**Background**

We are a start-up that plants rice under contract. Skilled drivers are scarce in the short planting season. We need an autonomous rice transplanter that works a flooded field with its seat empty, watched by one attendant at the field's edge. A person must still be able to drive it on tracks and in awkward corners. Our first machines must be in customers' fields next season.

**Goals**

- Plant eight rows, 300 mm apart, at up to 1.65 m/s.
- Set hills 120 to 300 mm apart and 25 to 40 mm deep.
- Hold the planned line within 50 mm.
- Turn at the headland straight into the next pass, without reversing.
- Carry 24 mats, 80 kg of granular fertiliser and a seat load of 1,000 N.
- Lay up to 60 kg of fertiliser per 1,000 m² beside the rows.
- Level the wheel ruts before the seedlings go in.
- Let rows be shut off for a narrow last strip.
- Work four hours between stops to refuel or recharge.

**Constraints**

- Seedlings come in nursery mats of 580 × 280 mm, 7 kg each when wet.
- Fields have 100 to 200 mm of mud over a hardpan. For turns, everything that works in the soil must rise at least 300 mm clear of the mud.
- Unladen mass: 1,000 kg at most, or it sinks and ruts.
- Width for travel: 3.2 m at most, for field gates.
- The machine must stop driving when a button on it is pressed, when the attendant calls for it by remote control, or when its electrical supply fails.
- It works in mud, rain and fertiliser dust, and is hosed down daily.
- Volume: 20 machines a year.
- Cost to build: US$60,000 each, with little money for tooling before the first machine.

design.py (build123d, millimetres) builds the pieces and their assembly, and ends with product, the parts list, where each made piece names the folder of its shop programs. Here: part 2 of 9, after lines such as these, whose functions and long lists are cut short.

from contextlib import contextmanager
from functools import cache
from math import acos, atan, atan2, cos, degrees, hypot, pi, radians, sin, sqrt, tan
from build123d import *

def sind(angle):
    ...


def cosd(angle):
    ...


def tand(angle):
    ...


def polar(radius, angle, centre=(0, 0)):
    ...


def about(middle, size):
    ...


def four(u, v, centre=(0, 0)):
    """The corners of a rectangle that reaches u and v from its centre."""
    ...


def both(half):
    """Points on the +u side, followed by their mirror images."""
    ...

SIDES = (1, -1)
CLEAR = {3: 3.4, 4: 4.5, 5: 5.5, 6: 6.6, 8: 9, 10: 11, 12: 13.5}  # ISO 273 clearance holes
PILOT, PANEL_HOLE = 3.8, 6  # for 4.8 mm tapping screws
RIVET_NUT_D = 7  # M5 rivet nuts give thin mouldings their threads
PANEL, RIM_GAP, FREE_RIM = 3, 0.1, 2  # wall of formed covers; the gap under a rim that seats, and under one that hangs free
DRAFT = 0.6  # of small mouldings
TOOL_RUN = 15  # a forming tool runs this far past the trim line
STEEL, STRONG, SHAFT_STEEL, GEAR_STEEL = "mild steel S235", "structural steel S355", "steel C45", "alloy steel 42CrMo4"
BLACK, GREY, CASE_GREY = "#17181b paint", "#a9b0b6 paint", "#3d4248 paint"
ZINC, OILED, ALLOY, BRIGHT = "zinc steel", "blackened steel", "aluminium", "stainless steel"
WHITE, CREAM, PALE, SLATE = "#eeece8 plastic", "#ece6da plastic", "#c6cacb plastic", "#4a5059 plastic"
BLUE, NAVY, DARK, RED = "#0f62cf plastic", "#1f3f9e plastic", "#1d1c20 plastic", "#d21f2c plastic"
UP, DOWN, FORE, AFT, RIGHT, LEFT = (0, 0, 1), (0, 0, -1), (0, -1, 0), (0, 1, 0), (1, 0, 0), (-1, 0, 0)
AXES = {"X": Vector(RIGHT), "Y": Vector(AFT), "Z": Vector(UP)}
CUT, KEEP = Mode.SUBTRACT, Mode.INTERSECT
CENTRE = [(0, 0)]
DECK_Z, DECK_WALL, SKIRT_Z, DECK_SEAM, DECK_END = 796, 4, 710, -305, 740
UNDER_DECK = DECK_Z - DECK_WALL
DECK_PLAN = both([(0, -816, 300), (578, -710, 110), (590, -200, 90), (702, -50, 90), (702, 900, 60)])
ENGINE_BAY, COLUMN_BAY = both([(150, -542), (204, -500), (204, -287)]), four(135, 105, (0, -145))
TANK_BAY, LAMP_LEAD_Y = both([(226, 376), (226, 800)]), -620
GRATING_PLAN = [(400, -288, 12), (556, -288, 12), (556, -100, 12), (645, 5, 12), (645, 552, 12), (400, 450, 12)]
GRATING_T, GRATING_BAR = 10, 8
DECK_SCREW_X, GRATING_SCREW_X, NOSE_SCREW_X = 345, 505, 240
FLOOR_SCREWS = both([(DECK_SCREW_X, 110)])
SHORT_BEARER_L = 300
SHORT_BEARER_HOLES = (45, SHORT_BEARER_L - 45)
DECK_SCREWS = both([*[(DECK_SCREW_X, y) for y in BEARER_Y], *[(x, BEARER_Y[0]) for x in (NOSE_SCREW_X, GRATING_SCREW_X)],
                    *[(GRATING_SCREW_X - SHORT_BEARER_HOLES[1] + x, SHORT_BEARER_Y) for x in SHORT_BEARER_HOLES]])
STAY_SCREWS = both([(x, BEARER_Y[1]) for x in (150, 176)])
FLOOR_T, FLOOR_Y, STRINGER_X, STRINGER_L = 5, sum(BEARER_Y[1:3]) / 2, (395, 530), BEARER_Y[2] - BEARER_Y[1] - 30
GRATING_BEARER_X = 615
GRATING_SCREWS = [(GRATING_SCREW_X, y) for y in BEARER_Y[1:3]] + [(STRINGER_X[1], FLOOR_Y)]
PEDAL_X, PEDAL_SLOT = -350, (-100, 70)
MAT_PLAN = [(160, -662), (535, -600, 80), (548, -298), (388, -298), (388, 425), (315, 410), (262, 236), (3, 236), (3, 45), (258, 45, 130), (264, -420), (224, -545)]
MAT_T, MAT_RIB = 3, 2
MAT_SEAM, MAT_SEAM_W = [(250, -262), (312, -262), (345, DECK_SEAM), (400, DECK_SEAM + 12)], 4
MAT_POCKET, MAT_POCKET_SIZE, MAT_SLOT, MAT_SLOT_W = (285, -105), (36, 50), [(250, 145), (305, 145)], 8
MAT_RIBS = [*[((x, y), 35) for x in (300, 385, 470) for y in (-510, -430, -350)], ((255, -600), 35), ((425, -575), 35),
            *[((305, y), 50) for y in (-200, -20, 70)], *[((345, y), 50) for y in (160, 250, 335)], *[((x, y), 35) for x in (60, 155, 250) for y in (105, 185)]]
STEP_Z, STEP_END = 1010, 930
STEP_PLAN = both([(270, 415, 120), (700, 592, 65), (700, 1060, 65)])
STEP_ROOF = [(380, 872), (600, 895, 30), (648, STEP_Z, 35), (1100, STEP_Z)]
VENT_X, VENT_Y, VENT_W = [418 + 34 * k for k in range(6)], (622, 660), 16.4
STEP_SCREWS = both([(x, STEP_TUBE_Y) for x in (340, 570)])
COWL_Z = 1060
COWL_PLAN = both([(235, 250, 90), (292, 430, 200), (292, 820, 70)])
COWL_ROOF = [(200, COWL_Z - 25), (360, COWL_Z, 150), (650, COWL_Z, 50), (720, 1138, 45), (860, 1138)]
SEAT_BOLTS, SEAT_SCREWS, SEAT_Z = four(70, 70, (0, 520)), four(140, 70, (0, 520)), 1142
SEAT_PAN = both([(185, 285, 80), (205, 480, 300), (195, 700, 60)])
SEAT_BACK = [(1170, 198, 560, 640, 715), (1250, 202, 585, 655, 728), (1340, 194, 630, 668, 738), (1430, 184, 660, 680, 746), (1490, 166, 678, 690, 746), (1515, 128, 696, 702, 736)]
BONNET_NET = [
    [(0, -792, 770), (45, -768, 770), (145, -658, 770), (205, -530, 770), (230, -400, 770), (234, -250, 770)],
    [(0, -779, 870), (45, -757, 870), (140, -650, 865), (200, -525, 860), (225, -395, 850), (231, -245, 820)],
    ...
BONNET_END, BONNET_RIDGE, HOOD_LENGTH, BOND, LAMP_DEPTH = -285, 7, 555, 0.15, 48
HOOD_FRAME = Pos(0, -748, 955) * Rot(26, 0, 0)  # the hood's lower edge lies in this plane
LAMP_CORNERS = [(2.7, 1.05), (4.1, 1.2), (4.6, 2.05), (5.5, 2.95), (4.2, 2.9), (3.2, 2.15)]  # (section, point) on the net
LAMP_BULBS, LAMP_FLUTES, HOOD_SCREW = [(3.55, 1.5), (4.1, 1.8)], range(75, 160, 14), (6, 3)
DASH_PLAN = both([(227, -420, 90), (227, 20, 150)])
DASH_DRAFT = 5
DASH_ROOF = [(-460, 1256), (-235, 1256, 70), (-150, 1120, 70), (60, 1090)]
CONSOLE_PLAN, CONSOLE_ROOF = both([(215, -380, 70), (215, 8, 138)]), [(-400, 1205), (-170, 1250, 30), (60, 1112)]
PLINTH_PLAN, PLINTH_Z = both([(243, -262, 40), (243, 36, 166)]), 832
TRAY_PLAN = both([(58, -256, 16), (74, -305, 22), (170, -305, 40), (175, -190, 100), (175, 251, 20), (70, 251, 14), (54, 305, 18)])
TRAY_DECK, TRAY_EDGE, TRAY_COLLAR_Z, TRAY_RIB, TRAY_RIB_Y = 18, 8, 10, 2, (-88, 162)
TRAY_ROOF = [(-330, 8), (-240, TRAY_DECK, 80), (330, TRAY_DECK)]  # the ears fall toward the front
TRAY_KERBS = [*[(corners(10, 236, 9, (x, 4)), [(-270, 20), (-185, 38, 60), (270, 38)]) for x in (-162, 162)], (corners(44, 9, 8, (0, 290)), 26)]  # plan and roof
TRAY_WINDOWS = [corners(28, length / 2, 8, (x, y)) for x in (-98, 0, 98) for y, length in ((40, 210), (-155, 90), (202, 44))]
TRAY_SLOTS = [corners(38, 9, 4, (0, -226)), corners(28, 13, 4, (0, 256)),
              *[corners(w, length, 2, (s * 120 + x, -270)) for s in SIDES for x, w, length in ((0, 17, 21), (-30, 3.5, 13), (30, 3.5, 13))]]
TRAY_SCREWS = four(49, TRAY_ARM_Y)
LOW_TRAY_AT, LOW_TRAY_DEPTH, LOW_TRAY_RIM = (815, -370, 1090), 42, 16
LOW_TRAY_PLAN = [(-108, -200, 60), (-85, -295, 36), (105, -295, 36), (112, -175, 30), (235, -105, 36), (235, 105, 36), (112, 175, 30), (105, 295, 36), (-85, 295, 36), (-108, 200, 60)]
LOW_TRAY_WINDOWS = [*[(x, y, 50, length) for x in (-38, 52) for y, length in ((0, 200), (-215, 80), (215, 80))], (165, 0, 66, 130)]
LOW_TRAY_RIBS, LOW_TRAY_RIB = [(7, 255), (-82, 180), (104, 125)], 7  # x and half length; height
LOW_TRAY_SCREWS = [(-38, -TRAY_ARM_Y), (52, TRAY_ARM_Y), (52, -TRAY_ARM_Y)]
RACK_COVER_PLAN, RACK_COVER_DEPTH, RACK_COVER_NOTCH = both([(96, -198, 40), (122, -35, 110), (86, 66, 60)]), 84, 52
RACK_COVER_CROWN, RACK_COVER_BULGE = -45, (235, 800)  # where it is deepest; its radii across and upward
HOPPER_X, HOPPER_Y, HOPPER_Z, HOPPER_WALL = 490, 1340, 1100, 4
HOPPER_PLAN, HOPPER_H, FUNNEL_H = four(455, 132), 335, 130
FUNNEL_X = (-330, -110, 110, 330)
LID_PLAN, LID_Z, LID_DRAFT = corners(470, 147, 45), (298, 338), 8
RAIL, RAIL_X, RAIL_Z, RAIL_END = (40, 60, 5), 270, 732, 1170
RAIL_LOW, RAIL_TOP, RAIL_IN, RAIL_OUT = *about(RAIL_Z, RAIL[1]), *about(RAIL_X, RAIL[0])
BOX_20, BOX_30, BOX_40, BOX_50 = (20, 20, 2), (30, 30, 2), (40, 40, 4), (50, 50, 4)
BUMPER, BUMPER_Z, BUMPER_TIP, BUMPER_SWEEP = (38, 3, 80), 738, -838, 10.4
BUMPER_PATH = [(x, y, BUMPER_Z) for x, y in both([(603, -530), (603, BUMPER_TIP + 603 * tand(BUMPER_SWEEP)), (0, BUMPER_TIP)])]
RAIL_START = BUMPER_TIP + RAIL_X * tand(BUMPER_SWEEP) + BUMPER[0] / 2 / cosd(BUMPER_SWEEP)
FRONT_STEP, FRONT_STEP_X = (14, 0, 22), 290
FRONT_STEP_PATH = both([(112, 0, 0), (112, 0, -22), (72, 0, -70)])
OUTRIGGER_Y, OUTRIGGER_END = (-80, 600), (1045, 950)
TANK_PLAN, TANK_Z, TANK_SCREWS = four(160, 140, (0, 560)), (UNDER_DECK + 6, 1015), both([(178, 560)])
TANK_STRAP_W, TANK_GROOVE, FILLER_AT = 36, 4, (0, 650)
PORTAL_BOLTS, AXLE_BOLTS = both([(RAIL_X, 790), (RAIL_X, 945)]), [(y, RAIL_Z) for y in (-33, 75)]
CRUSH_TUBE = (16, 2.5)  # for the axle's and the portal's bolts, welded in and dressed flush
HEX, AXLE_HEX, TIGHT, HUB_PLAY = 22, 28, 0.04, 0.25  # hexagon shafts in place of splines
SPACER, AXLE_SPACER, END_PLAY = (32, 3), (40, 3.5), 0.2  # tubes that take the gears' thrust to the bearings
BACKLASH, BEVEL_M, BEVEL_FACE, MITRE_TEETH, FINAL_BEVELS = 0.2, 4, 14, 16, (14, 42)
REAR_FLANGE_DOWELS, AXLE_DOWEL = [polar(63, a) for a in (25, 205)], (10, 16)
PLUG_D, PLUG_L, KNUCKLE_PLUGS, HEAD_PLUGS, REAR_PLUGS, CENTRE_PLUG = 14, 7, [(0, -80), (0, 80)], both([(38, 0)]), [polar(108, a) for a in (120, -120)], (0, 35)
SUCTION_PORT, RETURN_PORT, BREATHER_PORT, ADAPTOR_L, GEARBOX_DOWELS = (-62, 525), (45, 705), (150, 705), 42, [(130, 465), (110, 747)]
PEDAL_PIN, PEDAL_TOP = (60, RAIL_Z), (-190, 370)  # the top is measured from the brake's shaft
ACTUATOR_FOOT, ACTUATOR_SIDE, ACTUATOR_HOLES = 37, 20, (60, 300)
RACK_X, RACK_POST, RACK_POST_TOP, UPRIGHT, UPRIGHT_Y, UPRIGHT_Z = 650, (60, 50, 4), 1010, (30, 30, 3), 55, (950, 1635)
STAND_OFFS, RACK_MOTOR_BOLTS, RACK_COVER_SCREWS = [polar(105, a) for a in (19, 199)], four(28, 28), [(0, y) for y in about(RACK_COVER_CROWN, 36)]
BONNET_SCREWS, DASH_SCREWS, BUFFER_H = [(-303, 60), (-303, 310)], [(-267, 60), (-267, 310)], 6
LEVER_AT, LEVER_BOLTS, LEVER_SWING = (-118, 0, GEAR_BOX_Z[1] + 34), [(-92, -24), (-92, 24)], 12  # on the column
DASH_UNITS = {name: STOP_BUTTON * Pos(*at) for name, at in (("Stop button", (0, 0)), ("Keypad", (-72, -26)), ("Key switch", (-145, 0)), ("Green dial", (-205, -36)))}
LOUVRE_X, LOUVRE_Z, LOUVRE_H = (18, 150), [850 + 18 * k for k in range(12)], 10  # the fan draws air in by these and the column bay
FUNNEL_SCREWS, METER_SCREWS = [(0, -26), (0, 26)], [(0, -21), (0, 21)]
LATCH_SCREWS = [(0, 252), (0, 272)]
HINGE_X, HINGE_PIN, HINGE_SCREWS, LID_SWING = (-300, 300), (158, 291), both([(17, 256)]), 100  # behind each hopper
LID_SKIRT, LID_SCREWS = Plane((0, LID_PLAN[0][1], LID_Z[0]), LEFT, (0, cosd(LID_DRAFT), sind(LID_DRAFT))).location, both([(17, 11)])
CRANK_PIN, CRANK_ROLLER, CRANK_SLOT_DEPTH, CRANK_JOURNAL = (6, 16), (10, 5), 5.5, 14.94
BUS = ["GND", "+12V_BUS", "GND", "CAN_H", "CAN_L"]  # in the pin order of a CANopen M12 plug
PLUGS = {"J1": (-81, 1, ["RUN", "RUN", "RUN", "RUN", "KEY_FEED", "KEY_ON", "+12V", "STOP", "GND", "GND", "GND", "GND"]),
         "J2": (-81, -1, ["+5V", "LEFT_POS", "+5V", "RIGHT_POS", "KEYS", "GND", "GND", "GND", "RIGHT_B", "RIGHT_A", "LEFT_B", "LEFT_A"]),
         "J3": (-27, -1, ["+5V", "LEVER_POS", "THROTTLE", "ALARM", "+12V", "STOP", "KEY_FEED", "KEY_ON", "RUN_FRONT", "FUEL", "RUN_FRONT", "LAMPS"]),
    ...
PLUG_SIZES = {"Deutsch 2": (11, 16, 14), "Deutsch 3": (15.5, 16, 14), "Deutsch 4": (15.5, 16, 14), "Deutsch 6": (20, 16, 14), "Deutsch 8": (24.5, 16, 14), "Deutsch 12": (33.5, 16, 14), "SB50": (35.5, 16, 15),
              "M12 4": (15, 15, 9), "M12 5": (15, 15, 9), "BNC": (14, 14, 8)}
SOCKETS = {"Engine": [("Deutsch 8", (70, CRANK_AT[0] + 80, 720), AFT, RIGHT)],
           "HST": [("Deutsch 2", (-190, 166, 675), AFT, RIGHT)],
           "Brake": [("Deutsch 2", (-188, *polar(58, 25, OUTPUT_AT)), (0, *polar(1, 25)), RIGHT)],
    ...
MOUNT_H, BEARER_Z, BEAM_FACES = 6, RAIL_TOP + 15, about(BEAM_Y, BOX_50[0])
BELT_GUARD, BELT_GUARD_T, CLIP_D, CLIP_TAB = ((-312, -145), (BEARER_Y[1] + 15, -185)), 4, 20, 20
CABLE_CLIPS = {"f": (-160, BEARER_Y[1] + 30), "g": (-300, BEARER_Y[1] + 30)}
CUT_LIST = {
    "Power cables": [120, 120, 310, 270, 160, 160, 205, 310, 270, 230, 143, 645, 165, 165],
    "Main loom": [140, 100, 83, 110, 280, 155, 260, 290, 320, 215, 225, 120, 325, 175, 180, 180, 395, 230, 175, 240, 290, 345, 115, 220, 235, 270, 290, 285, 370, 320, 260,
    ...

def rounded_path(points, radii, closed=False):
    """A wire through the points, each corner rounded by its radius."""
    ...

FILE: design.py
def shifted(points, by, closed=True):
    """Corners (u, v, radius) moved to the left of the line through them."""
    flat, moved = [Vector(*p[:2]) for p in points], []
    for k, p in enumerate(flat):
        a, b = (p - flat[k - 1]).normalized(), (flat[(k + 1) % len(flat)] - p).normalized()
        if not closed:
            a, b = (b, b) if k == 0 else (a, a) if k == len(flat) - 1 else (a, b)
        q = p + Vector(-a.Y - b.Y, a.X + b.X) * (by / (1 + a.dot(b)))
        radius = points[k][2] if len(points[k]) > 2 else 0
        moved.append((q.X, q.Y, radius and radius - (by if a.cross(b).Z > 0 else -by)))
    return moved


def outline(points, inset=0, r=0):
    """A face through corners (u, v) or (u, v, radius), drawn in by inset; r rounds the corners that name no radius."""
    points = [(*p, r)[:3] for p in points]
    if sum(a[0] * b[1] - a[1] * b[0] for a, b in zip(points, points[1:] + points[:1])) < 0:
        points.reverse()
    points = shifted(points, inset)
    return Face(rounded_path([p[:2] for p in points], [p[2] for p in points], closed=True))


def rect(u, v, r=0):
    return outline([(u[0], v[0]), (u[1], v[0]), (u[1], v[1]), (u[0], v[1])], r=r)


def disc(d, at=(0, 0)):
    return Face(Wire.make_circle(d / 2, Plane((*at, 0))))


def hexagon(flats, at=(0, 0)):
    return outline([polar(flats / sqrt(3), 60 * k, at) for k in range(6)])


def lozenge(a, b, ra, rb=None):
    """Two circles and the tangents between them."""
    rb = rb or ra
    way = degrees(atan2(b[1] - a[1], b[0] - a[0]))
    side = degrees(acos((ra - rb) / hypot(b[0] - a[0], b[1] - a[1])))
    far = [polar(rb, way + turn, b) for turn in (-side, 0, side)]
    near = [polar(ra, way + turn, a) for turn in (side, 180, -side)]
    return Face(Wire([Edge.make_three_point_arc(*far), Edge.make_line(far[2], near[0]), Edge.make_three_point_arc(*near), Edge.make_line(near[2], far[0])]))


def band(points, t, inside=None):
    """The section of a folded sheet, t thick about its middle line."""
    line = [(*p, 0 if k in (0, len(points) - 1) else (inside or 1.5 * t) + t / 2)[:3] for k, p in enumerate(points)]
    return outline(shifted(line, t / 2, False) + shifted(line, -t / 2, False)[::-1])


def plane(axis, at):
    """Sketches read (y, z) across X, (x, z) across Y and (x, y) across Z."""
    return {"X": Plane.YZ.offset(at), "Y": Plane.XZ.offset(-at), "Z": Plane.XY.offset(at)}[axis]


def prism(face, axis, start, end):
    return Solid.extrude(plane(axis, start) * face, AXES[axis] * (end - start))


def pad(faces, axis, start, end, mode=Mode.ADD):
    """Extrudes a sketch, or a list of them, from start to end along an axis."""
    faces = faces if isinstance(faces, list) else [faces]
    extrude([plane(axis, start) * f for face in faces for f in face.faces()], end - start, dir=AXES[axis], mode=mode)


def block(x, y, z, r=0, mode=Mode.ADD):
    pad(rect(x, y, r), "Z", *z, mode)


def boss(d, axis, centres, start, end):
    pad([disc(d, c) for c in centres], axis, start, end)


def holes(d, axis, centres, start, end):
    pad([disc(d, c) for c in centres], axis, start, end, CUT)


def turned(profile, mode=Mode.ADD):
    """Revolves a half section (radius, z) about z."""
    revolve(Plane.XZ * outline(profile), Axis.Z, mode=mode)


def drafted(section, axis, start, end, draft=DRAFT):
    """Corners, or a circle (diameter, centre), drawn from start to end along an axis and narrowing by the draft."""
    inset, way = abs(end - start) * tand(draft), AXES[axis] * (end - start)
    if isinstance(section, tuple):
        d, centre = section
        return Solid.make_cone(d / 2, d / 2 - inset, way.length, Plane(plane(axis, start).from_local_coords(centre), z_dir=way))
    return Solid.make_loft([plane(axis, at) * outline(section, by).outer_wire() for at, by in ((start, 0), (end, inset))], ruled=True)


def parted(section, axis, start, end, draft=DRAFT):
    """A section drafted both ways from a mould's parting at 0."""
    return [drafted(section, axis, 0, to, draft) for to in (start, end)]


def hexagon_bore(flats, start, end):
    """A moulded bore along z for a hexagon shaft; it is closest at 0, where its two core pins meet."""
    return parted([polar(flats / sqrt(3), 60 * k) for k in range(6)], "Z", start, end, -DRAFT)


def ring(outside, inside, start, end, edge=0.5):
    """A sleeve or a pin about z, with chamfered ends."""
    a, b = outside / 2, inside / 2
    bore = [(b + edge, end), (b, end - edge), (b, start + edge), (b + edge, start)] if inside else [(0, end), (0, start)]
    turned([(a - edge, start), (a, start + edge), (a, end - edge), (a - edge, end), *bore])


def box_tube(size, axis, centre, start, end):
    """A length of rectangular hollow section (width, height, wall)."""
    w, h, wall = size
    corners = four(w / 2, h / 2, centre)
    pad(outline(corners, r=1.5 * wall) - outline(corners, wall, 1.5 * wall), axis, start, end)


def bent_tube(size, points):
    """Tube or rod (diameter, wall, bend radius) bent through the points."""
    d, wall, radius = size
    line = rounded_path(points, [radius] * len(points))
    section = (disc(d) - disc(d - 2 * wall)).face() if wall else disc(d)
    sweep(Plane(points[0], z_dir=Vector(points[1]) - Vector(points[0])) * section, line)


def mound(plan, foot, roof, draft, edge, wall=0):
    """A drafted body on a plan, under a flat roof or a roof line (y, z, radius), with its top edge rounded.
    With a wall it is the room inside, which runs on below the foot."""
    flat = not isinstance(roof, list)
    low, high = foot - TOOL_RUN * bool(wall), roof - wall if flat else max(p[1] for p in roof) + 1
    sections = [Pos(0, 0, z) * outline(plan, wall / cosd(draft) + (z - foot) * tand(draft)).outer_wire() for z in (low, high)]
    body = Solid.make_loft(sections, ruled=True)
    if not flat:
        body = (body & prism(outline([*roof, (roof[-1][0], low - 50), (roof[0][0], low - 50)], wall), "X", -2000, 2000)).solid()
    walls = [e for f in body.faces() if abs(f.normal_at().Z - sind(draft)) < 0.01 for e in f.edges()]
    return body.fillet(edge - wall, [e for f in body.faces() if f.normal_at().Z > sind(draft) + 0.01 for e in f.edges() if e in walls])


def grating(plan, top, t, pitch, rung, slope=0, screws=()):
    """A plate of bars along y, crossed by rungs; the cells round its screws stay shut."""
    field = outline(plan, 9)
    box, cells = field.bounding_box(), []
    columns = round(box.size.X / pitch)
    step = (box.size.X + GRATING_BAR) / columns
    for i in range(columns):
        a, b = box.min.X + i * step, box.min.X + (i + 1) * step - GRATING_BAR
        for j in range(-4, int(box.size.Y / rung) + 1):
            ya, yb = (box.min.Y + j * rung + slope * (x - box.min.X) for x in (a, b))
            cell = field & outline([(a, ya), (b, yb), (b, yb + rung - GRATING_BAR), (a, ya + rung - GRATING_BAR)])
            for x, y in screws:
                if cell and a - 10 < x < b + 10:
                    cell -= rect((a - 1, b + 1), about(y, 26))
            cells += [f for f in cell.faces() if f.area > 0.4 * t * f.outer_wire().length > 0 and f.area > 300] if cell else []
    pad(outline(plan), "Z", top - t, top)
    pad(cells, "Z", top - t, top, CUT)
    holes(CLEAR[6], "Z", screws, top - t, top)


# ======== The parts list, and the record of how the machine goes together

PIECES, MAKERS, SYMMETRY, PLACES = {}, {}, {}, {}
BODIES, JOINS, STEPS = {"frame": []}, [], [[]]
JOINTS, LOOPS, COUPLES, FOLLOWERS, STOPS, SPRINGS, DRIVES = [], [], [], [], [], [], []


def listed(name, entry, symmetry):
    def enter(function):
        PIECES[name], MAKERS[name], SYMMETRY[name] = entry, cache(function), symmetry
        return MAKERS[name]
    return enter


def made(name, material, finish, symmetry="X", **more):
    """Lists a made piece. symmetry: the axis across which it mirrors itself, so that it serves on both sides."""
    return listed(name, {"folder": name.lower().replace(" ", "_").replace("-", "_"), "material": material, "finish": finish, **more}, symmetry)


def bought(name, what, finish=None, grams=None, symmetry="X", **more):
    return listed(name, {"bought": what, **({"finish": finish, "grams": grams} if finish else {}), **more}, symmetry)


def tapped(d, axis, centres, start, end, male=False):
    """The threads of a bought unit."""
    pitch = {3: 0.5, 4: 0.7, 5: 0.8, 6: 1, 8: 1.25, 10: 1.5, 12: 1.75, 14: 1.5, 16: 2, 22: 1}[d]
    ends = [[list(plane(axis, at).from_local_coords(c)) for at in (start, end)] for c in centres]
    return [{"male": male, "d": d, "pitch": pitch, "from": a, "to": b} for a, b in ends]


def opposite(name):
    """The place on the -x side of a piece that is drawn on the +x side."""
    c = MAKERS[name]().bounding_box().center()
    return {"X": Pos(-2 * c.X, 0, 0), "Y": Pos(0, 2 * c.Y, 0) * Rot(0, 0, 180), "Z": Pos(0, 0, 2 * c.Z) * Rot(0, 180, 0)}[SYMMETRY[name]]


def sided(name, side):
    return Location() if side > 0 else opposite(name)


def facing(at, way, turn=0):
    """A place whose z points along way; its x points rearward if way runs across the machine, else to the right."""
    way = Vector(way).normalized()
    first = Vector(AFT if abs(way.X) > 0.7 else RIGHT)
    return Plane(at, first - way * first.dot(way), way).location * Rot(0, 0, turn)


def spot(place, *point):
    return tuple((place * Pos(*point)).position)


def heading(place, way=UP):
    return tuple(Vector(spot(place, *way)) - place.position)


def step(copies, way, travel):
    """One step of the order. way: a direction, a list of moves, or a word for what is laid in place."""
    how = {"in_place": way} if isinstance(way, str) else {"path": way} if isinstance(way, list) else {"from": list(way), "travel": travel}
    STEPS[-1].append({"put": copies, **(how if any("put" in s for s in STEPS[-1]) else {})})


def copy_of(name, place=1, body="frame", **joins):
    """Enters one copy. place: a location, or the side (1, -1); joins: weld=, press=, glue= and the copies that it is joined to."""
    place = place if isinstance(place, Location) else sided(name, place)
    PLACES.setdefault(name, []).append(place)
    copy = f"{name}-{len(PLACES[name])}"
    BODIES.setdefault(body, []).append(copy)
    JOINS.extend([copy, other, how] for how, others in joins.items() for other in ([others] if isinstance(others, str) else others))
    return copy


def put(name, place=1, body="frame", way=UP, travel=150, **joins):
    copy = copy_of(name, place, body, **joins)
    step([copy], way, travel)
    return copy


def fasten(name, points, way, body="frame", place=Location(), singly=False, approach=None):
    """Screws or nuts that bear at the points and come from one direction, both given in place's coordinates.
    Machine threads that have no lock nut take thread-locking compound.
    In a tight spot they go in singly, or are first brought in from the side, by the moves in approach."""
    copies = [copy_of(name, place * facing(p, way), body) for p in points]
    way, box = heading(place, way), MAKERS[name]().bounding_box()
    for batch in [[copy] for copy in copies] if singly else [copies]:
        step(batch, [[(1 - box.min.Z) * v for v in way], *approach] if approach else way, round(box.size.Z) + 6)
    return copies


@contextmanager
def group(name, way=UP, travel=300):
    """What is put inside is built aside, and then fitted as one."""
    STEPS.append([])
    yield
    steps = STEPS.pop()
    STEPS[-1].append({"group": name, "steps": steps})
    step(["@" + name], way, travel)


def joint(name, on, at, axis, kind="hinge", **more):
    """A joint that moves the body of the same name, unless moves= names another."""
    JOINTS.append({"name": name, "type": kind, "on": on, "moves": name, "at": list(at), "axis": list(axis), **more})
    return JOINTS[-1]["moves"]


def couple(follows, drive, ratio, follower, driver, **more):
    COUPLES.append({"follows": follows, "drive": drive, "ratio": ratio, "between": [follower, driver], **more})


def hand(side):
    return "left" if side > 0 else "right"


# ======== Gears and shafts

def half_tooth(module, teeth, radius, shift=0, backlash=BACKLASH):
    """Half the angle, in degrees, that a 20 degree involute tooth spans at a radius."""
    base = module * teeth / 2 * cosd(20)
    roll = acos(min(base / radius, 1))
    return degrees((pi / 2 + 2 * shift * tand(20) - backlash / module) / teeth + tand(20) - radians(20) - tan(roll) + roll)


def tip_radius(module, teeth, shift=0):
    return module * (teeth / 2 + 1 + shift)


def spur(module, teeth, shift=0, backlash=BACKLASH):
    """A spur gear's outline, with a tooth on +x."""
    tip = tip_radius(module, teeth, shift)
    root = tip - 2.25 * module
    foot, edges = max(root, module * teeth / 2 * cosd(20)), []
    radii = (root, foot, (foot + tip) / 2, tip)
    spans = [half_tooth(module, teeth, r, shift, backlash) + 4 / teeth * (r < foot) for r in radii]
    for k in range(teeth):
        middle = 360 * k / teeth
        flanks = [[polar(r, middle + s * span) for r, span in zip(radii, spans)] for s in (-1, 1)]
        edges += [Edge.make_three_point_arc(*flank[1:]) for flank in flanks] + [Edge.make_line(*flank[:2]) for flank in flanks if foot > root]
        edges += [Edge.make_line(flanks[0][3], flanks[1][3]), Edge.make_line(flanks[1][0], polar(root, middle + 360 / teeth - spans[0]))]
    return Face(Wire(edges))


def keyed(d, key, tight=0):
    """A shaft end or bore with its DIN 6885 key."""
    return disc(d - tight) + rect((0, d / 2 + key / 2), about(0, key))


def spur_gear(module, teeth, width, shift=0, bore=None, hubs=(0, 0)):
    """hubs: how far the hub stands out below and above the teeth."""
    with BuildPart() as gear:
        pad(spur(module, teeth, shift), "Z", 0, width)
        if any(hubs):
            ring(SPACER[0], 0, -hubs[0], width + hubs[1])
        pad(bore or hexagon(HEX - TIGHT), "Z", -hubs[0], width + hubs[1], CUT)
    return gear.part


def bevel_gear(teeth, mate, back, flats=None, module=BEVEL_M, face=BEVEL_FACE):
    """A straight bevel gear below its apex, which is the origin; without flats, as cast."""
    cone = atan(teeth / mate)
    reach, virtual = module * hypot(teeth, mate) / 2, teeth / cos(cone)
    toe = 1 - face / reach - 0.06 * (teeth != mate)

    def heel(rise, angle=0):
        return Vector(*polar(reach * sin(cone) + rise * cos(cone), angle), rise * sin(cone) - reach * cos(cone))

    tip, inner, rim = heel(module), heel(-1.6 * module) * toe, -min(back, module * mate / 2 + 10)
    rises = [module * k for k in (-1.25, -0.4, 0.1, 0.6, 1.2)]
    spans = [180 / teeth - half_tooth(module, virtual, module * virtual / 2 + rise, 0, 2 * BACKLASH) / cos(cone) for rise in rises]
    gap = [heel(rise, 180 / teeth + s * span) for s in (-1, 1) for rise, span in list(zip(rises, [0.7 * spans[1], *spans[1:]]))[::-s]]
    cutter = Solid.make_loft([Wire.make_polygon([p * (z / p.Z) for p in gap]) for z in (0.5 * tip.Z, rim - 0.001)], ruled=True)
    hub = [(21, rim), (20, -back)] if back > -rim else []
    with BuildPart() as gear:
        turned([(0, inner.Z), (inner.X, inner.Z), (tip.X * toe, tip.Z * toe), (tip.X, tip.Z), (tip.X, rim), *hub, (0, -back)])
        add([Rot(0, 0, 360 * k / teeth) * cutter for k in range(teeth)], mode=CUT)
        if flats:
            pad(hexagon(flats - TIGHT), "Z", -back, 0, CUT)
    return gear.part


def hex_shaft(length, flats=HEX):
    with BuildPart() as shaft:
        pad(hexagon(flats), "Z", 0, length)
    return shaft.part


def meshed(place, teeth, other, other_teeth, contact):
    """Turns a gear's place about its axis until its teeth fall between the other's at the pitch point."""
    def phase(at, count):
        x, y, _ = spot(at.inverse(), *contact)
        return atan2(y, x) / (2 * pi) * count, Vector(heading(at, (-y, x, 0)))

    (mine, my_way), (theirs, their_way) = phase(place, teeth), phase(other, other_teeth)
    return place * Rot(0, 0, (mine - 0.5 - theirs * (1 if my_way.dot(their_way) > 0 else -1)) % 1 * 360 / teeth)


def spur_meshed(place, teeth, other, other_teeth):
    return meshed(place, teeth, other, other_teeth, (place.position * other_teeth + other.position * teeth) / (teeth + other_teeth))


def bevel_meshed(way, other, teeth=MITRE_TEETH, other_teeth=MITRE_TEETH, module=BEVEL_M):
    """The place of a bevel gear that looks along way at the other's apex."""
    contact = other.position - (Vector(way) * other_teeth + Vector(heading(other)) * teeth) * (module / 2)
    return meshed(facing(other.position, way), teeth, other, other_teeth, contact)


def along(place, z, flip=False):
    return place * Pos(0, 0, z) * Rot(180 * flip, 0, 0)


def bearing(place, way, housing, fixed, turning, shaft=(), size="Bearing"):
    """Presses a bearing into its housing, and gives its inner ring."""
    outer = "Bearing" if size == "Slip bearing" else size
    rings = [copy_of(f"{outer} outer ring", place, fixed, press=housing), copy_of(f"{size} inner ring", place, turning, press=shaft)]
    step(rings, way, 150)
    return rings[1]


# ======== Sockets and harnesses

HARNESSES, TIES, HEADERS = [], {}, {}


def add_socket(kind, foot, out, row):
    """The collar that takes a plug; its contacts are left undrawn."""
    (w, h, depth), place = PLUG_SIZES[kind], Plane(foot, row, out)
    inside, outside = (disc(w + more) if w == h else rect(about(0, w + more), about(0, h + more)) for more in (0.6, 4))
    add(place * prism(outside, "Z", -10, depth))
    add(place * prism(inside, "Z", depth - 3, depth + 5), mode=CUT)


def add_sockets(name):
    for socket in SOCKETS[name]:
        add_socket(*socket)


def plug(name, number=0, copy=1, socket=None, **more):
    """A harness's end in a socket of a bought unit."""
    (kind, foot, out, row), place = socket or SOCKETS[name][number], PLACES[name][copy - 1]
    return {"on": f"{name}-{copy}", "by": kind, "at": spot(place, *Vector(foot) + Vector(out) * PLUG_SIZES[kind][2]), "out": heading(place, out), "row": heading(place, row), **more}


def board_plug(ref, key):
    name, copy = HEADERS[ref].split("-")
    return plug(name, copy=int(copy), socket=header_socket(len(PLUGS[ref][2])), keyed=key)


def tie(copy, at, way):
    return {"tie": copy, "at": list(at), "along": way}


def leads(ref, end, pins, size, amps, first=1):
    """Wires from pins of one of the controller's sockets to a plug's pins in turn."""
    nets = [PLUGS[ref][2][pin - 1] for pin in pins]
    colours = [{"GND": "black", "RUN": "red", "+12V": "orange", "+5V": "violet"}.get(net.split("_")[0], ("blue", "yellow", "green", "white")[pin % 4]) for net, pin in zip(nets, pins)]
    return [[net, f"{ref}.{pin}", f"{end}.{k}", f"{size} mm2 {colour}", amps] for k, (net, pin, colour) in enumerate(zip(nets, pins, colours), first)]


def bus_cable(start, end):
    cores = [[net, str(k), str(k), colour, amps] for k, (net, colour, amps) in enumerate(zip(BUS, ("grey", "red", "black", "white", "blue"), (0.1, 1.6, 1.6, 0.1, 0.1)), 1)]
    return {"kind": "5x0.34 screened drag chain cable, twisted pairs", "d": 6.1, "from": start, "to": end, "cores": cores}


def harness(name, after, ends, runs, holds=None, wires=(), cables=(), cover=None):
    """Enters a harness; its runs take their free lengths in turn from the cut list."""
    lengths = iter(CUT_LIST.get(name, ()))
    runs = [[*[item for stop in run[:-1] for item in ([stop, next(lengths, 0)] if isinstance(stop, str) else [stop])], run[-1]] for run in runs]
    HARNESSES.append({"name": name, "after": after, "ends": ends, "holds": TIES.get(name, {}) | (holds or {}), "runs": [{"via": run, "cover": cover} if cover else run for run in runs],
                      "wires": list(wires), "cables": list(cables)})


def hose(name, after, size, start, via, end):
    """Each end: the copy, the place and the way out, and the cuff or fitting if that is a piece of its own."""
    ends = {word: {"by": "fitting", **dict(zip(("on", "at", "out", "drawn"), port))} for word, port in (("inlet", start), ("outlet", end))}
    harness(name, after, ends, [["inlet", *via, "outlet"]], cables=[{"kind": size[0], "d": size[1], "from": "inlet", "to": "outlet"}])


def hose_end(on, name, number, reach):
    place = PLACES[name][number - 1]
    return on, spot(place, 0, 0, reach), heading(place), f"{name}-{number}"


def fit_tie_mounts(mounts, body="frame"):
    for harness_name, rows in mounts.items():
        for name, member, at, out, way, bundle in rows:
            over_shelf = [(0, 0, -25), (0, -100, 0), (0, 0, -300)] if member == "Deck bearer-4" else None
            mount = put("Tie mount", Plane(at, way, out).location, body, over_shelf or out, 8, glue=member)
            TIES.setdefault(harness_name, {})[name] = tie(mount, Vector(at) + Vector(out) * (MOUNT_H + bundle / 2), way)


def fit_cable_clips():
    for name, at in CABLE_CLIPS.items():
        place = Pos(*at, RAIL_TOP + BELT_GUARD_T)
        TIES["Power cables"][name] = {"by": put("Cable clip", place, travel=40), "at": list(spot(place, 0, 0, CLIP_D / 2 + 2)), "along": RIGHT}
        fasten("Screw M5x16", [(0, CLIP_TAB, 2)], UP, place=place)


# ======== Standard parts

def hexagon_bolt(d, length):
    flats, head = {6: (10, 4), 8: (13, 5.3), 10: (16, 6.4), 12: (18, 7.5)}[d]
    with BuildPart() as bolt:
        pad(hexagon(flats), "Z", 0, head)
        boss(d, "Z", CENTRE, -length, 0)
    return bolt.part


def hexagon_nut(d):
    flats, height = {6: (10, 5.2), 8: (13, 6.8), 10: (16, 8.4), 16: (24, 14.8)}[d]
    with BuildPart() as nut:
        pad(hexagon(flats) - disc(d), "Z", 0, height)
    return nut.part


def cap_screw(d, length):
    head, key = {3: (5.5, 2.5), 4: (7, 3), 5: (8.5, 4)}[d]
    with BuildPart() as screw:
        turned([(0, -length), (d / 2, -length), (d / 2, 0), (head / 2, 0), (head / 2, d), (0, d)])
        pad(hexagon(key), "Z", d / 2, d, CUT)
    return screw.part


def tapping_screw(length):
    with BuildPart() as screw:
        turned([(0, -length), (0.5, -length), (2.4, 3.8 - length), (2.4, 0), (4.55, 0), (4.55, 2.3), (3, 4), (0, 4)])
        pad([rect((-2.2, 2.2), (-0.5, 0.5)), rect((-0.5, 0.5), (-2.2, 2.2))], "Z", 2, 4, CUT)
    return screw.part


@bought("Bolt M6x16", "ISO4017 M6x16")
def make_bolt_m6x16():
    return hexagon_bolt(6, 16)


@bought("Bolt M6x30", "ISO4017 M6x30")
def make_bolt_m6x30():
    return hexagon_bolt(6, 30)


@bought("Bolt M8x20", "ISO4017 M8x20")
def make_bolt_m8x20():
    return hexagon_bolt(8, 20)


@bought("Bolt M8x25", "ISO4017 M8x25")
def make_bolt_m8x25():
    return hexagon_bolt(8, 25)


@bought("Bolt M8x70", "ISO4017 M8x70")
def make_bolt_m8x70():
    return hexagon_bolt(8, 70)


@bought("Bolt M10x20", "ISO4017 M10x20")
def make_bolt_m10x20():
    return hexagon_bolt(10, 20)


@bought("Bolt M10x65", "ISO4017 M10x65")
def make_bolt_m10x65():
    return hexagon_bolt(10, 65)


@bought("Bolt M12x30", "ISO4017 M12x30")
def make_bolt_m12x30():
    return hexagon_bolt(12, 30)


@bought("Bolt M12x100", "ISO4017 M12x100")
def make_bolt_m12x100():
    return hexagon_bolt(12, 100)


@bought("Screw M4x8", "ISO4762 M4x8")
def make_screw_m4x8():
    return cap_screw(4, 8)


@bought("Screw M5x16", "ISO4762 M5x16")
def make_screw_m5x16():
    return cap_screw(5, 16)


@bought("Nut M8", "ISO4032 M8")
def make_nut_m8():
    return hexagon_nut(8)


@bought("Nut M10", "ISO7040 M10")
def make_nut_m10():
    with BuildPart() as nut:
        add(hexagon_nut(10))
        pad(disc(15) - disc(10), "Z", 8.4, 11.4)
    return nut.part


@bought("Nut M16", "ISO4032 M16")
def make_nut_m16():
    return hexagon_nut(16)


@bought("Tapping screw 16", "TAPPING 4.8x16")
def make_tapping_screw_16():
    return tapping_screw(16)


@bought("Tapping screw 25", "TAPPING 4.8x25")
def make_tapping_screw_25():
    return tapping_screw(25)


def dowel(d, length, edge=0.5):
    with BuildPart() as pin:
        ring(d, 0, 0, length, edge)
    return pin.part


@bought("Dowel", "hardened dowel pin ISO 8734, 6 m6 x 16", "steel", 3.5)
def make_dowel():
    """Locates a case's cover; in a planet gear it is the crank pin."""
    return dowel(CRANK_PIN[0] + 0.01, CRANK_PIN[1])


@bought("Axle dowel", "hardened dowel pin ISO 8734, 10 m6 x 16", "steel", 10)
def make_axle_dowel():
    return dowel(AXLE_DOWEL[0] + 0.01, AXLE_DOWEL[1])


def screwed_fitting(thread, length, flats, head, tip, bore=0):
    """A threaded stud under a hexagon; tip: the half section of what stands on the hexagon."""
    with BuildPart() as fitting:
        boss(thread, "Z", CENTRE, -length, 0)
        pad(hexagon(flats), "Z", 0, head)
        turned([(0, head), *tip, (0, tip[-1][1])])
        if bore:
            holes(bore, "Z", CENTRE, -length, tip[-1][1])
    return fitting.part


@bought("Grease nipple", "grease nipple DIN 71412 A, M8", ZINC, 5, threads=tapped(8, "Z", CENTRE, 0, -6, True))
def make_grease_nipple():
    return screwed_fitting(8, 6, 9, 3, [(2.2, 3), (2.2, 6), (3.25, 7), (2, 10)])


def crimped_fitting(hose_bore, hose_d, bore):
    """An M16 stud with a swivel nut; the hose goes over the tail, and the ferrule is crimped round it."""
    with BuildPart() as fitting:
        add(screwed_fitting(16, 12, 22, 7, [(7, 7), (7, 20), (hose_d / 2 + 2, 20), (hose_d / 2 + 2, ADAPTOR_L)], bore))
        pad(hexagon(19) - disc(bore), "Z", 9, 18)
        pad(disc(hose_d) - disc(hose_bore), "Z", 23, ADAPTOR_L, CUT)
    return fitting.part


@bought("Hose adaptor", "crimped swivel fitting for DN12 hose, M16 stud with bonded seal", ZINC, 85, threads=tapped(16, "Z", CENTRE, 0, -12, True))
def make_hose_adaptor():
    return crimped_fitting(12.7, 19, 9)


@bought("Hose union", "crimped swivel fitting for DN6 hose, M16 stud with bonded seal", ZINC, 70, threads=tapped(16, "Z", CENTRE, 0, -12, True))
def make_hose_union():
    return crimped_fitting(6.4, 12, 4)


@bought("Breather", "filler plug M14 x 1.5 taper, with a filtered vent valve that keeps water out", "brass", 20, threads=tapped(PLUG_D, "Z", CENTRE, 0, -PLUG_L, True))
def make_breather():
    with BuildPart() as stopper:
        boss(PLUG_D, "Z", CENTRE, -PLUG_L, 1)
        pad(hexagon(15), "Z", 1, 6)
        turned([(0, 6), (5, 6), (5, 11, 1.5), (0, 11)])
    return stopper.part


@bought("Drain plug", "taper screw plug DIN 906, M14 x 1.5", ZINC, 7, threads=tapped(PLUG_D, "Z", CENTRE, 0, -PLUG_L, True))
def make_drain_plug():
    with BuildPart() as stopper:
        boss(PLUG_D, "Z", CENTRE, -PLUG_L, 1)
        pad(hexagon(7), "Z", -3, 1, CUT)
    return stopper.part


# ======== Bodywork

def deck_form(wall=0):
    return mound(DECK_PLAN, SKIRT_Z, DECK_Z, 6, 16, wall)


def deck(span):
    with BuildPart() as shell:
        add(deck_form())
        add(deck_form(DECK_WALL), mode=CUT)
        block((-800, 800), span, (0, 1000), mode=KEEP)
        windows = [outline([(s * x, y, r) for x, y, r in GRATING_PLAN], -1.5) for s in SIDES]
        pad([*windows, *[outline(bay, r=12) for bay in (ENGINE_BAY, COLUMN_BAY, TANK_BAY)], rect(about(PEDAL_X, 18), PEDAL_SLOT, 8.5), rect(about(0, 90), about(LAMP_LEAD_Y, 70), 20)], "Z", SKIRT_Z, DECK_Z, CUT)
        pad([rect(about(s * RAIL_X, 44), (-820, -730)) for s in SIDES], "Z", SKIRT_Z, RAIL_TOP + 2, CUT)
        holes(PANEL_HOLE, "Z", DECK_SCREWS + FLOOR_SCREWS + STAY_SCREWS, UNDER_DECK, DECK_Z)
    return shell.part


@made("Front deck", "ASA", PALE)
def make_front_deck():
    return deck((-900, DECK_SEAM - 1))

@made("Main deck", "ASA", PALE)
def make_main_deck():
    return deck((DECK_SEAM, DECK_END))


def floor_mat(side):
    """The mat of one side, with its tread ribs, a rimmed pocket, a seam and a slot."""
    top = DECK_Z + MAT_T
    with BuildPart() as mat:
        pad(outline([(side * p[0], *p[1:]) for p in MAT_PLAN], r=8), "Z", DECK_Z, top)
        ribs = [[polar(reach, 90 - side * (90 - angle), (side * x, y)) for reach in (-32, 32)] for (x, y), angle in MAT_RIBS]
        pad([lozenge(a, b, 4) for a, b in ribs], "Z", top, top + MAT_RIB)
        pocket = [[about(middle, size - rim) for middle, size in zip((side * MAT_POCKET[0], MAT_POCKET[1]), MAT_POCKET_SIZE)] for rim in (0, 12)]
        block(*pocket[0], (top, top + MAT_RIB), 10)
        block(*pocket[1], (DECK_Z, top + MAT_RIB), 8.5, CUT)
        seam, slot = ([(side * x, y) for x, y in points] for points in (MAT_SEAM, MAT_SLOT))
        pad([lozenge(a, b, MAT_SEAM_W / 2) for a, b in zip(seam, seam[1:])], "Z", top - MAT_T / 2, top, CUT)  # seam over the joint of the decks
        pad(lozenge(*slot, MAT_SLOT_W / 2), "Z", DECK_Z, top, CUT)
        holes(18, "Z", [p for p in DECK_SCREWS + FLOOR_SCREWS if side * p[0] > 0], DECK_Z, top + MAT_RIB)
        if side * PEDAL_X > 0:
            block(about(PEDAL_X, 18), PEDAL_SLOT, (DECK_Z, top + MAT_RIB), 8.5, CUT)
    return mat.part


@made("Left mat", "rubber EPDM", "#5b86d0 rubber")
def make_left_mat():
    return floor_mat(1)


@made("Right mat", "rubber EPDM", "#5b86d0 rubber")
def make_right_mat():
    return floor_mat(-1)


@made("Deck grating", "PP", NAVY, "Z")
def make_deck_grating():
    with BuildPart() as plate:
        grating(GRATING_PLAN, UNDER_DECK + GRATING_T, GRATING_T, 33, 105, 0.75, GRATING_SCREWS)
    return plate.part


def rear_step_form(wall=0):
    return mound(STEP_PLAN, DECK_Z, STEP_ROOF, 9, 14, wall)


@made("Rear step", "ASA", PALE)
def make_rear_step():
    with BuildPart() as cover:
        add(rear_step_form())
        add(rear_step_form(DECK_WALL), mode=CUT)
        block((-800, 800), (-200, STEP_END), (DECK_Z + FREE_RIM, 1200), mode=KEEP)
        vents = [lozenge((s * x, VENT_Y[0]), (s * x, VENT_Y[1]), VENT_W / 2) for x in VENT_X for s in SIDES]
        pad([outline(COWL_PLAN, -2), *vents], "Z", DECK_Z, STEP_Z, CUT)
        holes(PANEL_HOLE, "Z", STEP_SCREWS, DECK_Z, STEP_Z)
    return cover.part


def seat_cowl_form(wall=0):
    return mound(COWL_PLAN, DECK_Z, COWL_ROOF, 4, 28, wall)


@made("Seat cowl", "ASA", WHITE)
def make_seat_cowl():
    with BuildPart() as cowl:
        add(seat_cowl_form())
        add(seat_cowl_form(PANEL), mode=CUT)
        split(bisect_by=Plane.XY.offset(DECK_Z + RIM_GAP))
        holes(10, "Z", SEAT_BOLTS, DECK_Z, COWL_Z)
        block(about(FILLER_AT[0], 110), about(FILLER_AT[1], 76), (TANK_Z[1], 1200), 30, CUT)  # to the fuel cap, under the tipped seat
    return cowl.part


@bought("Seat", "pan seat for compact tractors, vinyl on foam, on a tip-up base with four M8 inserts", "#26272b plastic", 5500, material="foam", threads=tapped(8, "Z", SEAT_SCREWS, SEAT_Z, SEAT_Z + 20))
def make_seat():
    with BuildPart() as seat:
        add(mound(SEAT_PAN, SEAT_Z, SEAT_Z + 85, 3, 38))
        plans = [(z, both([(0, middle + 6, 150), (0.6 * w, middle, 25), (w, front, 0.22 * (back - middle)), (w, back, 0.4 * (back - middle))])) for z, w, front, middle, back in SEAT_BACK]
        loft([Pos(0, 0, z) * outline(plan) for z, plan in plans])
        pad(outline(both([(105, SEAT_Z + 66, 90), (175, SEAT_Z + 100)])), "Y", 270, 585, CUT)  # dished cushion
        pad(band([(-190, 1432), (0, 1392), (190, 1432)], 10), "Y", 600, 692, CUT)  # seam across the backrest
        pleat = outline([(600, 1255), (662, 1255), (675, 1340), (685, 1415), (600, 1415)])
        for s in SIDES:
            pad(pleat, "X", *about(s * 112, 6), CUT)
        holes(8, "Z", SEAT_SCREWS, SEAT_Z, SEAT_Z + 20)
    return seat.part


def along_spline(points, t):
    """The point at t (0 at the first point, 1 at the second) of the natural cubic spline through the points."""
    poles = list(points)
    for _ in range(12):
        poles = [points[0], *[[(6 * p - a - b) / 4 for p, a, b in zip(points[k], poles[k - 1], poles[k + 1])] for k in range(1, len(points) - 1)], points[-1]]
    poles = [[2 * a - b for a, b in zip(poles[0], poles[1])], *poles, [2 * a - b for a, b in zip(poles[-1], poles[-2])]]
    k = min(max(int(t), 0), len(points) - 2)
    f = t - k
    weights = ((1 - f) ** 3, 3 * f**3 - 6 * f * f + 4, -3 * f**3 + 3 * f * f + 3 * f + 1, f**3)
    return [sum(w * p[i] for w, p in zip(weights, poles[k:])) / 6 for i in range(3)]


@cache
def bonnet_line(across):
    return [along_spline([(-x, y, z) for x, y, z in row[:0:-1]] + row, across + len(row) - 1) for row in BONNET_NET]


def bonnet_point(section, across, lift=0):
    """A point of the bonnet's surface, with the ridge along its middle, lifted along the normal."""
    def ease(f):
        f = min(max(f, 0), 1)
        return f * f * (3 - 2 * f)

    def at(u, v):
        return Vector(along_spline(bonnet_line(v), u)) + Vector(0, -0.6, 0.8) * (BONNET_RIDGE * ease(u - 2) * ease(1.7 - abs(v)))

    here = at(section, across)
    return here + (at(section, across + 0.01) - at(section, across - 0.01)).cross(at(section + 0.01, across) - here).normalized() * lift


@cache
def bonnet_form(lift):
    """The solid under the bonnet's surface lifted by so much."""
    steps = [k / 2 for k in range(-10, 11)]
    rows = [[bonnet_point(k / 2, v, lift) for v in steps] for k in range(2 * len(BONNET_NET) - 1)]
    rows[0] = [Vector(p.X, p.Y, BONNET_NET[0][0][2]) for p in rows[0]]
    rows[-1] = [Vector(p.X, BONNET_NET[-1][0][1], p.Z) for p in rows[-1]]
    return Solid.make_loft([Wire([Edge.make_spline(row, parameters=steps), Edge.make_line(row[-1], row[0])]) for row in rows])


def lamp_outline(side, frame, inset=0):
    """A head lamp's outline, seen along z of the frame."""
    return outline([spot(frame.inverse(), *bonnet_point(u, side * v))[:2] for u, v in LAMP_CORNERS], inset, 13.5 if inset > 0 else 6)


def lamp_frame(side):
    """z points out of the middle of a head lamp."""
    middle = bonnet_point(3.8, side * 1.85)
    return facing(middle, bonnet_point(3.8, side * 1.85, 1) - middle)


@made("Bonnet", "ASA", WHITE)
def make_bonnet():
    with BuildPart() as bonnet:
        add(bonnet_form(0))
        block((-300, 300), (-900, BONNET_END), (DECK_Z + RIM_GAP, 1400), mode=KEEP)
        add(bonnet_form(-PANEL), mode=CUT)
        pad([lamp_outline(s, Location(), 5) for s in SIDES], "Z", DECK_Z, 1400, CUT)
        stay_holes(PANEL_HOLE, BONNET_SCREWS)
        add([place * prism(disc(4), "Z", -10, 0) for place in hood_screws()], mode=CUT)
    return bonnet.part


def hood_form(wall=0):
    return HOOD_FRAME.inverse() * bonnet_form(BOND + PANEL - wall)


def hood_screws():
    """The places of the two screws at the hood's rear corners."""
    points = [[bonnet_point(HOOD_SCREW[0], s * HOOD_SCREW[1], lift) for lift in (0, BOND + PANEL)] for s in SIDES]
    return [facing(outer, outer - inner) for inner, outer in points]


@made("Hood", "ASA", BLUE)
def make_hood():
    with BuildPart() as hood:
        block((-260, 260), (-50, HOOD_LENGTH), (0, 300))
        add(hood_form(), mode=KEEP)
        add(hood_form(PANEL), mode=CUT)
        pad([lamp_outline(s, HOOD_FRAME, -3) for s in SIDES], "Z", 0, 300, CUT)
        add([HOOD_FRAME.inverse() * place * prism(disc(PANEL_HOLE), "Z", -10, 5) for place in hood_screws()], mode=CUT)
    return hood.part


def lens(side):
    with BuildPart() as pane:
        pad(lamp_outline(side, HOOD_FRAME, -2), "Z", 0, 300)
        add(hood_form(), mode=KEEP)
        add(hood_form(PANEL), mode=CUT)
    return pane.part


def bulb_places(side):
    floor = Plane(along(lamp_frame(side), 1 - LAMP_DEPTH))
    return [facing(floor.intersect(Axis(bonnet_point(u, side * v), UP)), floor.z_dir) for u, v in LAMP_BULBS]


def lamp_socket(side):
    return "Deutsch 2", bulb_places(side)[0].position - Vector(0, 0, 8), DOWN, AFT


def reflector(side):
    frame = lamp_frame(side)
    with BuildPart() as bowl:
        pad(lamp_outline(side, Location(), 6), "Z", DECK_Z, 1400)
        add(frame * prism(disc(600), "Z", -LAMP_DEPTH, 50), mode=KEEP)
        add(prism(lamp_outline(side, Location(), 9), "Z", DECK_Z, 1400) & frame * prism(disc(600), "Z", 3 - LAMP_DEPTH, 50), mode=CUT)
        flutes = [prism(rect(about(side * x, 5), (-700, -400)), "Z", DECK_Z, 1400) for x in LAMP_FLUTES]
        floor = prism(lamp_outline(side, Location(), 8), "Z", DECK_Z, 1400) & frame * prism(disc(600), "Z", 2 - LAMP_DEPTH, 7 - LAMP_DEPTH)
        add([flute & floor for flute in flutes])
        add(bonnet_form(BOND), mode=KEEP)
        add([place * Solid.make_sphere(13, angle1=0) for place in bulb_places(side)])
        add_socket(*lamp_socket(side))
    return bowl.part


HEAD_LAMP = "LED head lamp 12 V 18 W, "


@bought("Left reflector", HEAD_LAMP + "left", "chrome", 180)
def make_left_reflector():
    return reflector(1)


@bought("Right reflector", HEAD_LAMP + "right", "chrome", 180)
def make_right_reflector():
    return reflector(-1)


@bought("Left lens", HEAD_LAMP + "left", "clear", 110, material="PC")
def make_left_lens():
    return lens(1)


@bought("Right lens", HEAD_LAMP + "right", "clear", 110, material="PC")
def make_right_lens():
    return lens(-1)


def dash_cover_form(wall=0):
    """A flat, sloping console rises from a round shoulder, over a flared foot."""
    steps = ((DASH_PLAN, DASH_ROOF, 55), (CONSOLE_PLAN, CONSOLE_ROOF, 16), (PLINTH_PLAN, PLINTH_Z, 12))
    shoulder, *others = (mound(plan, DECK_Z, roof, DASH_DRAFT, edge, wall) for plan, roof, edge in steps)
    return shoulder + others


def dash_openings():
    """For the column and the speed lever."""
    return [lozenge((0, -65), (0, -59), 33), lozenge((LEVER_AT[0], -104), (LEVER_AT[0], -42), 9.2)]


def louvres():
    return [lozenge(*[(s * x, z) for x in LOUVRE_X], LOUVRE_H / 2) for s in SIDES for z in LOUVRE_Z]


@made("Dash cover", "ASA", SLATE)
def make_dash_cover():
    with BuildPart() as cover:
        add(dash_cover_form())
        add(dash_cover_form(PANEL), mode=CUT)
        block((-300, 300), (BONNET_END + 2, 600), (DECK_Z + RIM_GAP, 1400), mode=KEEP)
        pad(dash_openings(), "Z", DECK_Z, 1400, CUT)
        add([place * prism(disc(22.5), "Z", -10, 10) for place in DASH_UNITS.values()], mode=CUT)
        pad(louvres(), "Y", -60, 60, CUT)
        stay_holes(PANEL_HOLE, DASH_SCREWS)
    return cover.part


def pan(plan, depth, wall):
    """An open pan that stands on z = 0, or with a wall the room in it."""
    return Rot(0, 180, 0) * mound([(-x, y, r) for x, y, r in plan], -depth, 0, 5, 7, wall)


def tray_rib(x, span, height, foot, wall):
    """A rib pressed up from a tray's floor along y, which runs out in a ramp at each end."""
    section = outline([(x - foot, -1), (x - 6, height, 5), (x + 6, height, 5), (x + foot, -1)], -wall)
    ramp = outline([(span[0], -1), (span[0] + 25, height + 4), (span[1] - 25, height + 4), (span[1], -1)], -wall)
    return prism(section, "Y", -300, 300) & prism(ramp, "X", x - 50, x + 50)


@cache
def rail_tray_form():
    """What the mould's upper half leaves: a flat deck with a rounded rim, low kerbs, windows and screw wells."""
    with BuildPart() as deck:
        add(mound(TRAY_PLAN, 0, TRAY_ROOF, 2, TRAY_EDGE))
        add([drafted(window, "Z", TRAY_COLLAR_Z, TRAY_DECK + 1, -2) for window in TRAY_WINDOWS], mode=CUT)
        fillet([edge for mouth in deck.faces().sort_by(Axis.Z)[-1].inner_wires() for edge in mouth.edges()], PANEL)
        add([mound(plan, 8, roof, 6, 5) for plan, roof in TRAY_KERBS])
        add([drafted((12, at), "Z", PANEL, TRAY_DECK + 1, -3) for at in TRAY_SCREWS], mode=CUT)
        add([drafted(slot, "Z", 6, TRAY_DECK + 1, -4) for slot in TRAY_SLOTS], mode=CUT)
        add([drafted((PANEL_HOLE, at), "Z", 0, PANEL + 1, -2) for at in TRAY_SCREWS], mode=CUT)
    return deck.part


@cache
def rail_tray_room():
    """The hollow under the deck, between collars, bosses and ribs."""
    ribs = [four(TRAY_RIB / 2, 238, (x, 0)) for x, _ in TRAY_SCREWS[:2]] + [four(180, TRAY_RIB / 2, (0, y)) for y in TRAY_RIB_Y]
    with BuildPart() as room:
        add(mound(TRAY_PLAN, 0, TRAY_ROOF, 2, TRAY_EDGE, PANEL))
        add([mound(plan, 8, roof, 6, 5, PANEL) for plan, roof in TRAY_KERBS])
        add([drafted(shifted(window, -2.5), "Z", TRAY_COLLAR_Z, TRAY_DECK, -2) for window in TRAY_WINDOWS], mode=CUT)
        add([drafted((17, at), "Z", 0, TRAY_DECK, -3) for at in TRAY_SCREWS], mode=CUT)
        for rib in ribs:
            add(drafted(rib, "Z", 0, 40, -DRAFT), mode=CUT)
    return room.part


@made("Rail tray", "PP", CREAM)
def make_rail_tray():
    """A lattice in a UV-stabilised grade; nursery boxes slide between its kerbs from one tray to the next."""
    with BuildPart() as tray:
        add(rail_tray_form())
        add(rail_tray_room(), mode=CUT)
    return tray.part


def lower_tray_form(wall=0):
    return pan(LOW_TRAY_PLAN, LOW_TRAY_DEPTH, wall) - [tray_rib(x, (-half, half), LOW_TRAY_RIB, 18, wall) for x, half in LOW_TRAY_RIBS]


@made("Lower tray", "ASA", CREAM)
def make_lower_tray():
    with BuildPart() as tray:
        add(lower_tray_form())
        add(lower_tray_form(PANEL), mode=CUT)
        block((-150, 205), (-262, 262), (LOW_TRAY_RIM, LOW_TRAY_DEPTH), mode=CUT)
        pad([rect(about(x, w), about(y, length), 14) for x, y, w, length in LOW_TRAY_WINDOWS], "Z", 0, LOW_TRAY_DEPTH, CUT)
        holes(PANEL_HOLE, "Z", LOW_TRAY_SCREWS, 0, PANEL)
    return tray.part


@made("Blue lower tray", "ASA", "#2a55b4 plastic", folder="lower_tray")
def make_blue_lower_tray():
    return make_lower_tray()


def rack_cover_form(wall=0):
    """A drafted band under a doubly curved face, which has a small flat for its screws."""
    (across, upward), apex = RACK_COVER_BULGE, RACK_COVER_DEPTH + 0.6
    arc = [(*polar(across - wall, 90 + angle, (0, upward - across)), 0) for angle in (-40, 0, 40)]
    foot = [(x, upward - 200, 0) for x, _, _ in (arc[2], arc[0])]
    section = Face(Wire([Edge.make_three_point_arc(*arc), *Wire.make_polygon([arc[2], *foot, arc[0]], close=False).edges()]))
    barrel = Pos(0, RACK_COVER_CROWN, apex - upward) * Solid.revolve(Rot(70, 0, 0) * section, 40, Axis.X)
    body = (mound(RACK_COVER_PLAN, 0, RACK_COVER_DEPTH, 4, 6, wall) & barrel).solid()
    return body.fillet(24 - wall, body.faces().filter_by(GeomType.TORUS).sort_by(SortBy.AREA)[-1].outer_wire().edges())


@made("Rack cover", "ASA", BLUE)
def make_rack_cover():
    with BuildPart() as cover:
        add(rack_cover_form())
        add(rack_cover_form(PANEL), mode=CUT)
        split(bisect_by=Plane.XY.offset(FREE_RIM))
        block(about(0, 2 * UPRIGHT_Y + 34), (-220, -160), (0, RACK_COVER_NOTCH), mode=CUT)
        holes(PANEL_HOLE, "Z", RACK_COVER_SCREWS, 0, RACK_COVER_DEPTH)
    return cover.part


def hopper_form(wall=0):
    """The closed moulding, before its mouth and outlets are cut."""
    with BuildPart() as body:
        pad(outline(HOPPER_PLAN, wall, 36), "Z", FUNNEL_H + wall, HOPPER_H - wall)
        fillet(body.edges().filter_by(Plane.XY), 12 - wall)
        for x in FUNNEL_X:
            sections = [(z, four(36 + 0.45 * z, 36 + 0.53 * z, (x, 0))) for z in (wall, FUNNEL_H + wall)]
            loft([Pos(0, 0, z) * outline(plan, 1.14 * wall, 20) for z, plan in sections], ruled=True)
        ledge = body.faces().filter_by(Plane.XY).group_by(Axis.Z)[1][0]
        fillet([edge for mouth in ledge.inner_wires() for edge in mouth.edges()], 18 + wall)
    return body.part


@made("Hopper", "HDPE", "#2a2628 plastic")
def make_hopper():
    with BuildPart() as hopper:
        add(hopper_form())
        add(hopper_form(HOPPER_WALL), mode=CUT)
        pad(outline(HOPPER_PLAN, 24, 36), "Z", HOPPER_H - 10, HOPPER_H, CUT)
        holes(25, "Z", [(x, 0) for x in FUNNEL_X], 0, HOPPER_WALL)
        holes(PANEL_HOLE, "Z", [(x, y) for x in FUNNEL_X for _, y in FUNNEL_SCREWS], 0, HOPPER_WALL)
        holes(RIVET_NUT_D, "Y", LATCH_SCREWS, -200, 0)
        holes(RIVET_NUT_D, "Y", [(x + u, z) for x in HINGE_X for u, z in HINGE_SCREWS], 0, 200)
    return hopper.part


def hopper_lid_form(wall=0):
    return mound(LID_PLAN, *LID_Z, LID_DRAFT, 22, wall)


@made("Hopper lid", "ASA", "#566069 plastic")
def make_hopper_lid():
    with BuildPart() as lid:
        add(hopper_lid_form())
        add(hopper_lid_form(PANEL), mode=CUT)
        add([LID_SKIRT * prism(disc(CLEAR[4], (x + u, v)), "Z", -PANEL - 1, 1) for x in HINGE_X for u, v in LID_SCREWS], mode=CUT)
    return lid.part


# ======== Frame: MIG-welded in a jig, then powder coated

@made("Frame rail", STRONG, BLACK, "Z")
def make_frame_rail():
    with BuildPart() as rail:
        box_tube(RAIL, "Y", (RAIL_X, RAIL_Z), RAIL_START - 10, RAIL_END)
        pad(outline([polar(reach, BUMPER_SWEEP, (RAIL_X, RAIL_START - back)) for reach, back in ((-40, 0), (40, 0), (40, 30), (-40, 30))]), "Z", 0, 1000, CUT)
        holes(CRUSH_TUBE[0] + 0.2, "X", AXLE_BOLTS, RAIL_IN, RAIL_OUT)
        holes(6, "X", [(PEDAL_PIN[0] + y, RAIL_Z + s * ACTUATOR_SIDE) for y in ACTUATOR_HOLES for s in SIDES], RAIL_X, RAIL_OUT)
    return rail.part


@made("Crush tube", STRONG, BLACK)
def make_crush_tube():
    return round_tube(CRUSH_TUBE, RAIL[0])


@made("Bumper", STEEL, GREY)
def make_bumper():
    with BuildPart() as bumper:
        bent_tube(BUMPER, BUMPER_PATH)
    return bumper.part


@made("Front step", STEEL, GREY)
def make_front_step():
    with BuildPart() as loop:
        bent_tube(FRONT_STEP, FRONT_STEP_PATH)
    return loop.part


@made("Deck bearer", STEEL, BLACK)
def make_deck_bearer():
    with BuildPart() as bearer:
        box_tube(BOX_30, "X", (0, RAIL_TOP + 15), -545, 545)
        holes(PILOT, "Z", [(x, 0) for x, _ in STAY_SCREWS] + both([(x, 0) for x in (NOSE_SCREW_X, DECK_SCREW_X, GRATING_SCREW_X)]), RAIL_TOP + 15, UNDER_DECK)
    return bearer.part


@made("Short bearer", STEEL, GREY)
def make_short_bearer():
    """Under the front deck, and as post and arm of the high steps; the holes without a screw vent it."""
    with BuildPart() as bearer:
        box_tube(BOX_30, "Y", (0, -15), 0, SHORT_BEARER_L)
        holes(PILOT, "Z", [(0, y) for y in SHORT_BEARER_HOLES], -15, 0)
    return bearer.part


@made("Stringer", STEEL, BLACK)
def make_stringer():
    with BuildPart() as stringer:
        box_tube(BOX_30, "Y", (0, -15), *about(0, STRINGER_L))
        holes(PILOT, "Z", CENTRE, -15, 0)
    return stringer.part


@made("Grating bearer", STEEL, BLACK)
def make_grating_bearer():
    """Carries the outer edge of a deck grating."""
    with BuildPart() as tube:
        box_tube(BOX_30, "Y", (GRATING_BEARER_X, UNDER_DECK - 15), OUTRIGGER_Y[0] - 15, OUTRIGGER_Y[1] + 15)
    return tube.part


@made("Grating post", STEEL, BLACK)
def make_grating_post():
    with BuildPart() as tube:
        box_tube(BOX_30, "Z", (0, 0), RAIL_LOW, RAIL_TOP)
    return tube.part
